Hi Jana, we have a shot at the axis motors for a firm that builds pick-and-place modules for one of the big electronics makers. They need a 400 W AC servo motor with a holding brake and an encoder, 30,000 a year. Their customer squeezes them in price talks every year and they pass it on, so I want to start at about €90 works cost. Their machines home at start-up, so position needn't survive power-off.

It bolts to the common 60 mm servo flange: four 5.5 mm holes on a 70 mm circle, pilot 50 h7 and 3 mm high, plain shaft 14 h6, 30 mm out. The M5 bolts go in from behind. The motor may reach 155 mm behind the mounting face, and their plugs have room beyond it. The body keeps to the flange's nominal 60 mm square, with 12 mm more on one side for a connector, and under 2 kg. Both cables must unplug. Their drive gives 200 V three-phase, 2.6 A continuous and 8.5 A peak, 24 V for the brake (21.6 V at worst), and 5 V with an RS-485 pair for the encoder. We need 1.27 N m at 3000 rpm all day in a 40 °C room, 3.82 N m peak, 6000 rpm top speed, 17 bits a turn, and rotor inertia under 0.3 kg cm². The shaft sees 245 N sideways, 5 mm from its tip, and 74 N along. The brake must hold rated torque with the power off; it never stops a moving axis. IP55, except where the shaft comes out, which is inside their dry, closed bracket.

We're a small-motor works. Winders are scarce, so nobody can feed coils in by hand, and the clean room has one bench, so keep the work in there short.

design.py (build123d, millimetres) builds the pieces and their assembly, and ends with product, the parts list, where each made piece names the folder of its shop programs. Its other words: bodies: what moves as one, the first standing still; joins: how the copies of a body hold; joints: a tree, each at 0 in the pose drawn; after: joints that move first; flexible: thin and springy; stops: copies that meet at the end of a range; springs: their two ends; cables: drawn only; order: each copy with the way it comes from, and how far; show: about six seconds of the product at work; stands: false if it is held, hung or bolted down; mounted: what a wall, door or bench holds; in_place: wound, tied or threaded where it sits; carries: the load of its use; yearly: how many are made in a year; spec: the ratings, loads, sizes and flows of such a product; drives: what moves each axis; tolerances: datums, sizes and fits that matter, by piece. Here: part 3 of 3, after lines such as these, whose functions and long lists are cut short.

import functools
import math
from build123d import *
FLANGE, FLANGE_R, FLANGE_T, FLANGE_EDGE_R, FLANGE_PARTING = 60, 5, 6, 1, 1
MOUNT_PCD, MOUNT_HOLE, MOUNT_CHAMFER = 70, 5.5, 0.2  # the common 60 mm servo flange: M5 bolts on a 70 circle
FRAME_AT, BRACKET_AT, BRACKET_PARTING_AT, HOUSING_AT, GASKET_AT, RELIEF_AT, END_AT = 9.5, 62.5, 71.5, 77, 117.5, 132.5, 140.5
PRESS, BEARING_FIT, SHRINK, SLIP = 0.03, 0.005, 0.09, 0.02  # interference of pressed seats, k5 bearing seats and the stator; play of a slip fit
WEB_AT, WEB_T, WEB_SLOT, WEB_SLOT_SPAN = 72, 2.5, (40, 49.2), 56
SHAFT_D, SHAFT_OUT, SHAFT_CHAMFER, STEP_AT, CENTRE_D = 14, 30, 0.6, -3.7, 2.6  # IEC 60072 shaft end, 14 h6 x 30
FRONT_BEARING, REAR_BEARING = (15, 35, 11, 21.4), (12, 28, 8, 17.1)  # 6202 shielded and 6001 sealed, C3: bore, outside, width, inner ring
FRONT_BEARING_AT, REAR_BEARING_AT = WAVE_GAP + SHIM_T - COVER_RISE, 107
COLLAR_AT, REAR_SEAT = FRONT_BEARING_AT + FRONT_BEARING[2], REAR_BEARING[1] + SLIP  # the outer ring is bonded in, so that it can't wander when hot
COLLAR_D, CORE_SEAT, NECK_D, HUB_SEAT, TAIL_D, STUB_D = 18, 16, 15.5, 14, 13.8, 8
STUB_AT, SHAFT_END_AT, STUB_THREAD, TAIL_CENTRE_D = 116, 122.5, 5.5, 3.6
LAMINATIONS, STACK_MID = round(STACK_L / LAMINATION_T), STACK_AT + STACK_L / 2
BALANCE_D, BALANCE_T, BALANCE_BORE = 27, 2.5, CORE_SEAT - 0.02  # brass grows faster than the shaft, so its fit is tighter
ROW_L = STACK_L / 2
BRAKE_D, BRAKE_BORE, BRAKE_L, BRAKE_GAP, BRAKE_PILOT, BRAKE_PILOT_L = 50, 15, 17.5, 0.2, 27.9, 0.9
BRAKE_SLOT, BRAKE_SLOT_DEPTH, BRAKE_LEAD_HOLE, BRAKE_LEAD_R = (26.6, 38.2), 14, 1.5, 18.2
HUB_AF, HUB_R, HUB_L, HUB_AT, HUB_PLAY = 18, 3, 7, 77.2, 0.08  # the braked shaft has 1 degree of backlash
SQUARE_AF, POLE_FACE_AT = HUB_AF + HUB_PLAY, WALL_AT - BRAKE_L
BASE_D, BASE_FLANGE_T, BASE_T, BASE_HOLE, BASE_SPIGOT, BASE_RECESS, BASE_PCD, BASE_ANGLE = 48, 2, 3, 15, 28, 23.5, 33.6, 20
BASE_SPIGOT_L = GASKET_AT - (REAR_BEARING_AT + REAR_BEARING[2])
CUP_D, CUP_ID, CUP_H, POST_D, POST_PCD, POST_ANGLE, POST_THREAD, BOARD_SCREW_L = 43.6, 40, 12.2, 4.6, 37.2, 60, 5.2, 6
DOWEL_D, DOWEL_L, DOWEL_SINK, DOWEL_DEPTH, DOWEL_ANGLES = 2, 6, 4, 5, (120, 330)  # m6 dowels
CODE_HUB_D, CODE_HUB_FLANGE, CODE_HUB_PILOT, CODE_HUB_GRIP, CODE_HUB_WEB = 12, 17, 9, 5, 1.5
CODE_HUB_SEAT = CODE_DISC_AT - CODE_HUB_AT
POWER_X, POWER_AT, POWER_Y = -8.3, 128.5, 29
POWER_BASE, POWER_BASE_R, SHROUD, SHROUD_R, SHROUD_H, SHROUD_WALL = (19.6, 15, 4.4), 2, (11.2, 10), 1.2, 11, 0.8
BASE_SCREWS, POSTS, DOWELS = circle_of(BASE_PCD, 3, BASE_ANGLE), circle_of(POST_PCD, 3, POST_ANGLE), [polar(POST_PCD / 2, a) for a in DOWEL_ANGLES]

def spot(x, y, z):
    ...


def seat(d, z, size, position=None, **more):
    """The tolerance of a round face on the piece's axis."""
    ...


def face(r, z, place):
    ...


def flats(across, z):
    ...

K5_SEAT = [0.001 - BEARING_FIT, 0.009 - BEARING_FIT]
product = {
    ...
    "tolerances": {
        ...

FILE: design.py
        "Shaft": {"general": "ISO 2768-fH", "datums": [[0, REAR_BEARING[0] / 2 + 0.5, REAR_BEARING_AT], [(FRONT_BEARING[0] + BEARING_FIT) / 2, 0, COLLAR_AT / 2]], "features": [
            seat(SHAFT_D, -SHAFT_OUT / 2, "h6", 0.02, ra=0.8),
            seat(FRONT_BEARING[0] + BEARING_FIT, COLLAR_AT / 2, K5_SEAT, ra=0.4), seat(REAR_BEARING[0] + BEARING_FIT, REAR_BEARING_AT + REAR_BEARING[2] / 2, K5_SEAT, 0.01, ra=0.4),
            seat(CORE_SEAT + PRESS, STACK_MID, "h5", 0.02), seat(HUB_SEAT + PRESS, HUB_AT + HUB_L / 2, "h5", 0.02), seat(STUB_D - SLIP, SHAFT_END_AT - 2, "h5", 0.01),
            seat(NECK_D, WEB_AT, "h9", 0.05), face(HUB_SEAT / 2 + 0.4, HUB_AT, 0.05), face(COLLAR_D / 2 - 0.8, COLLAR_AT, 0.1)]},
        "Rotor core": {"general": "ISO 2768-mK", "features": [seat(CORE_SEAT, ROW_L / 2, "H6", 0.03)]},
        "Balance ring": {"general": "ISO 2768-mK", "features": [seat(BALANCE_BORE, BALANCE_T / 2, "H7")]},
        "Brake hub": {"general": "ISO 2768-fH", "features": [seat(HUB_SEAT, HUB_L / 2, "H6", 0.03), *flats(HUB_AF, HUB_L / 2)]},
        "Friction disc": {"general": "ISO 2768-fH", "features": flats(SQUARE_AF, 0)},
        "Brake magnet body": {"general": "ISO 2768-mK", "datums": [[0, BRAKE_SLOT[0] / 2 + 2, BRAKE_L]], "features": [face(BRAKE_SLOT[1] / 2 + 2, 0, 0.05)]},
        "Encoder base": {"general": "ISO 2768-mK", "datums": [[0, -CUP_D / 2, 0], [BASE_SPIGOT / 2, 0, -BASE_SPIGOT_L / 2]], "features": [
            seat(BASE_SPIGOT, -BASE_SPIGOT_L / 2, "h7"), seat(BASE_HOLE, BASE_T / 2, "H8", 0.03), face(BASE_SPIGOT / 2 - 1, -BASE_SPIGOT_L, 0.03), face(CUP_ID / 2 + 0.7, CUP_H, 0.05),
            *[{"at": [x, y, CUP_H - DOWEL_SINK / 2], "d": DOWEL_D, "size": "H7", "position": 0.05} for x, y in DOWELS]]},
        "Encoder hub": {"general": "ISO 2768-fH", "features": [seat(STUB_D, CODE_HUB_GRIP / 2, "H7"), face(CODE_HUB_FLANGE / 2 - 1, CODE_HUB_SEAT, 0.03)]},
    },
    "stands": False,
    "mounted": ["Front flange-1"],
    "spec": {
        "grams": 1800, "size": [FLANGE, END_AT + SHAFT_OUT, FLANGE / 2 + POWER_Y + SHROUD_H], "mates": [["Front flange-1", f"PCD {MOUNT_PCD}"]],
        "volts": 200, "watts": 400, "ip": 55, "rpm": 6000,  # IP55 with both plugs on, except at the shaft, which has no lip seal
        "ambient": 105, "celsius": [-20, 105],  # housing and encoder at rated load in a room of 40 C; the class F winding and its board then reach 135 C, for which the board's FR4 must still become a class F laminate
        "loads": [{"on": "Shaft-1", "newtons": 245, "way": [0, 0, -1], "at": spot(0, 0, 5 - SHAFT_OUT)}, {"joint": "shaft", "newton_metres": 3.82}],
    },
}
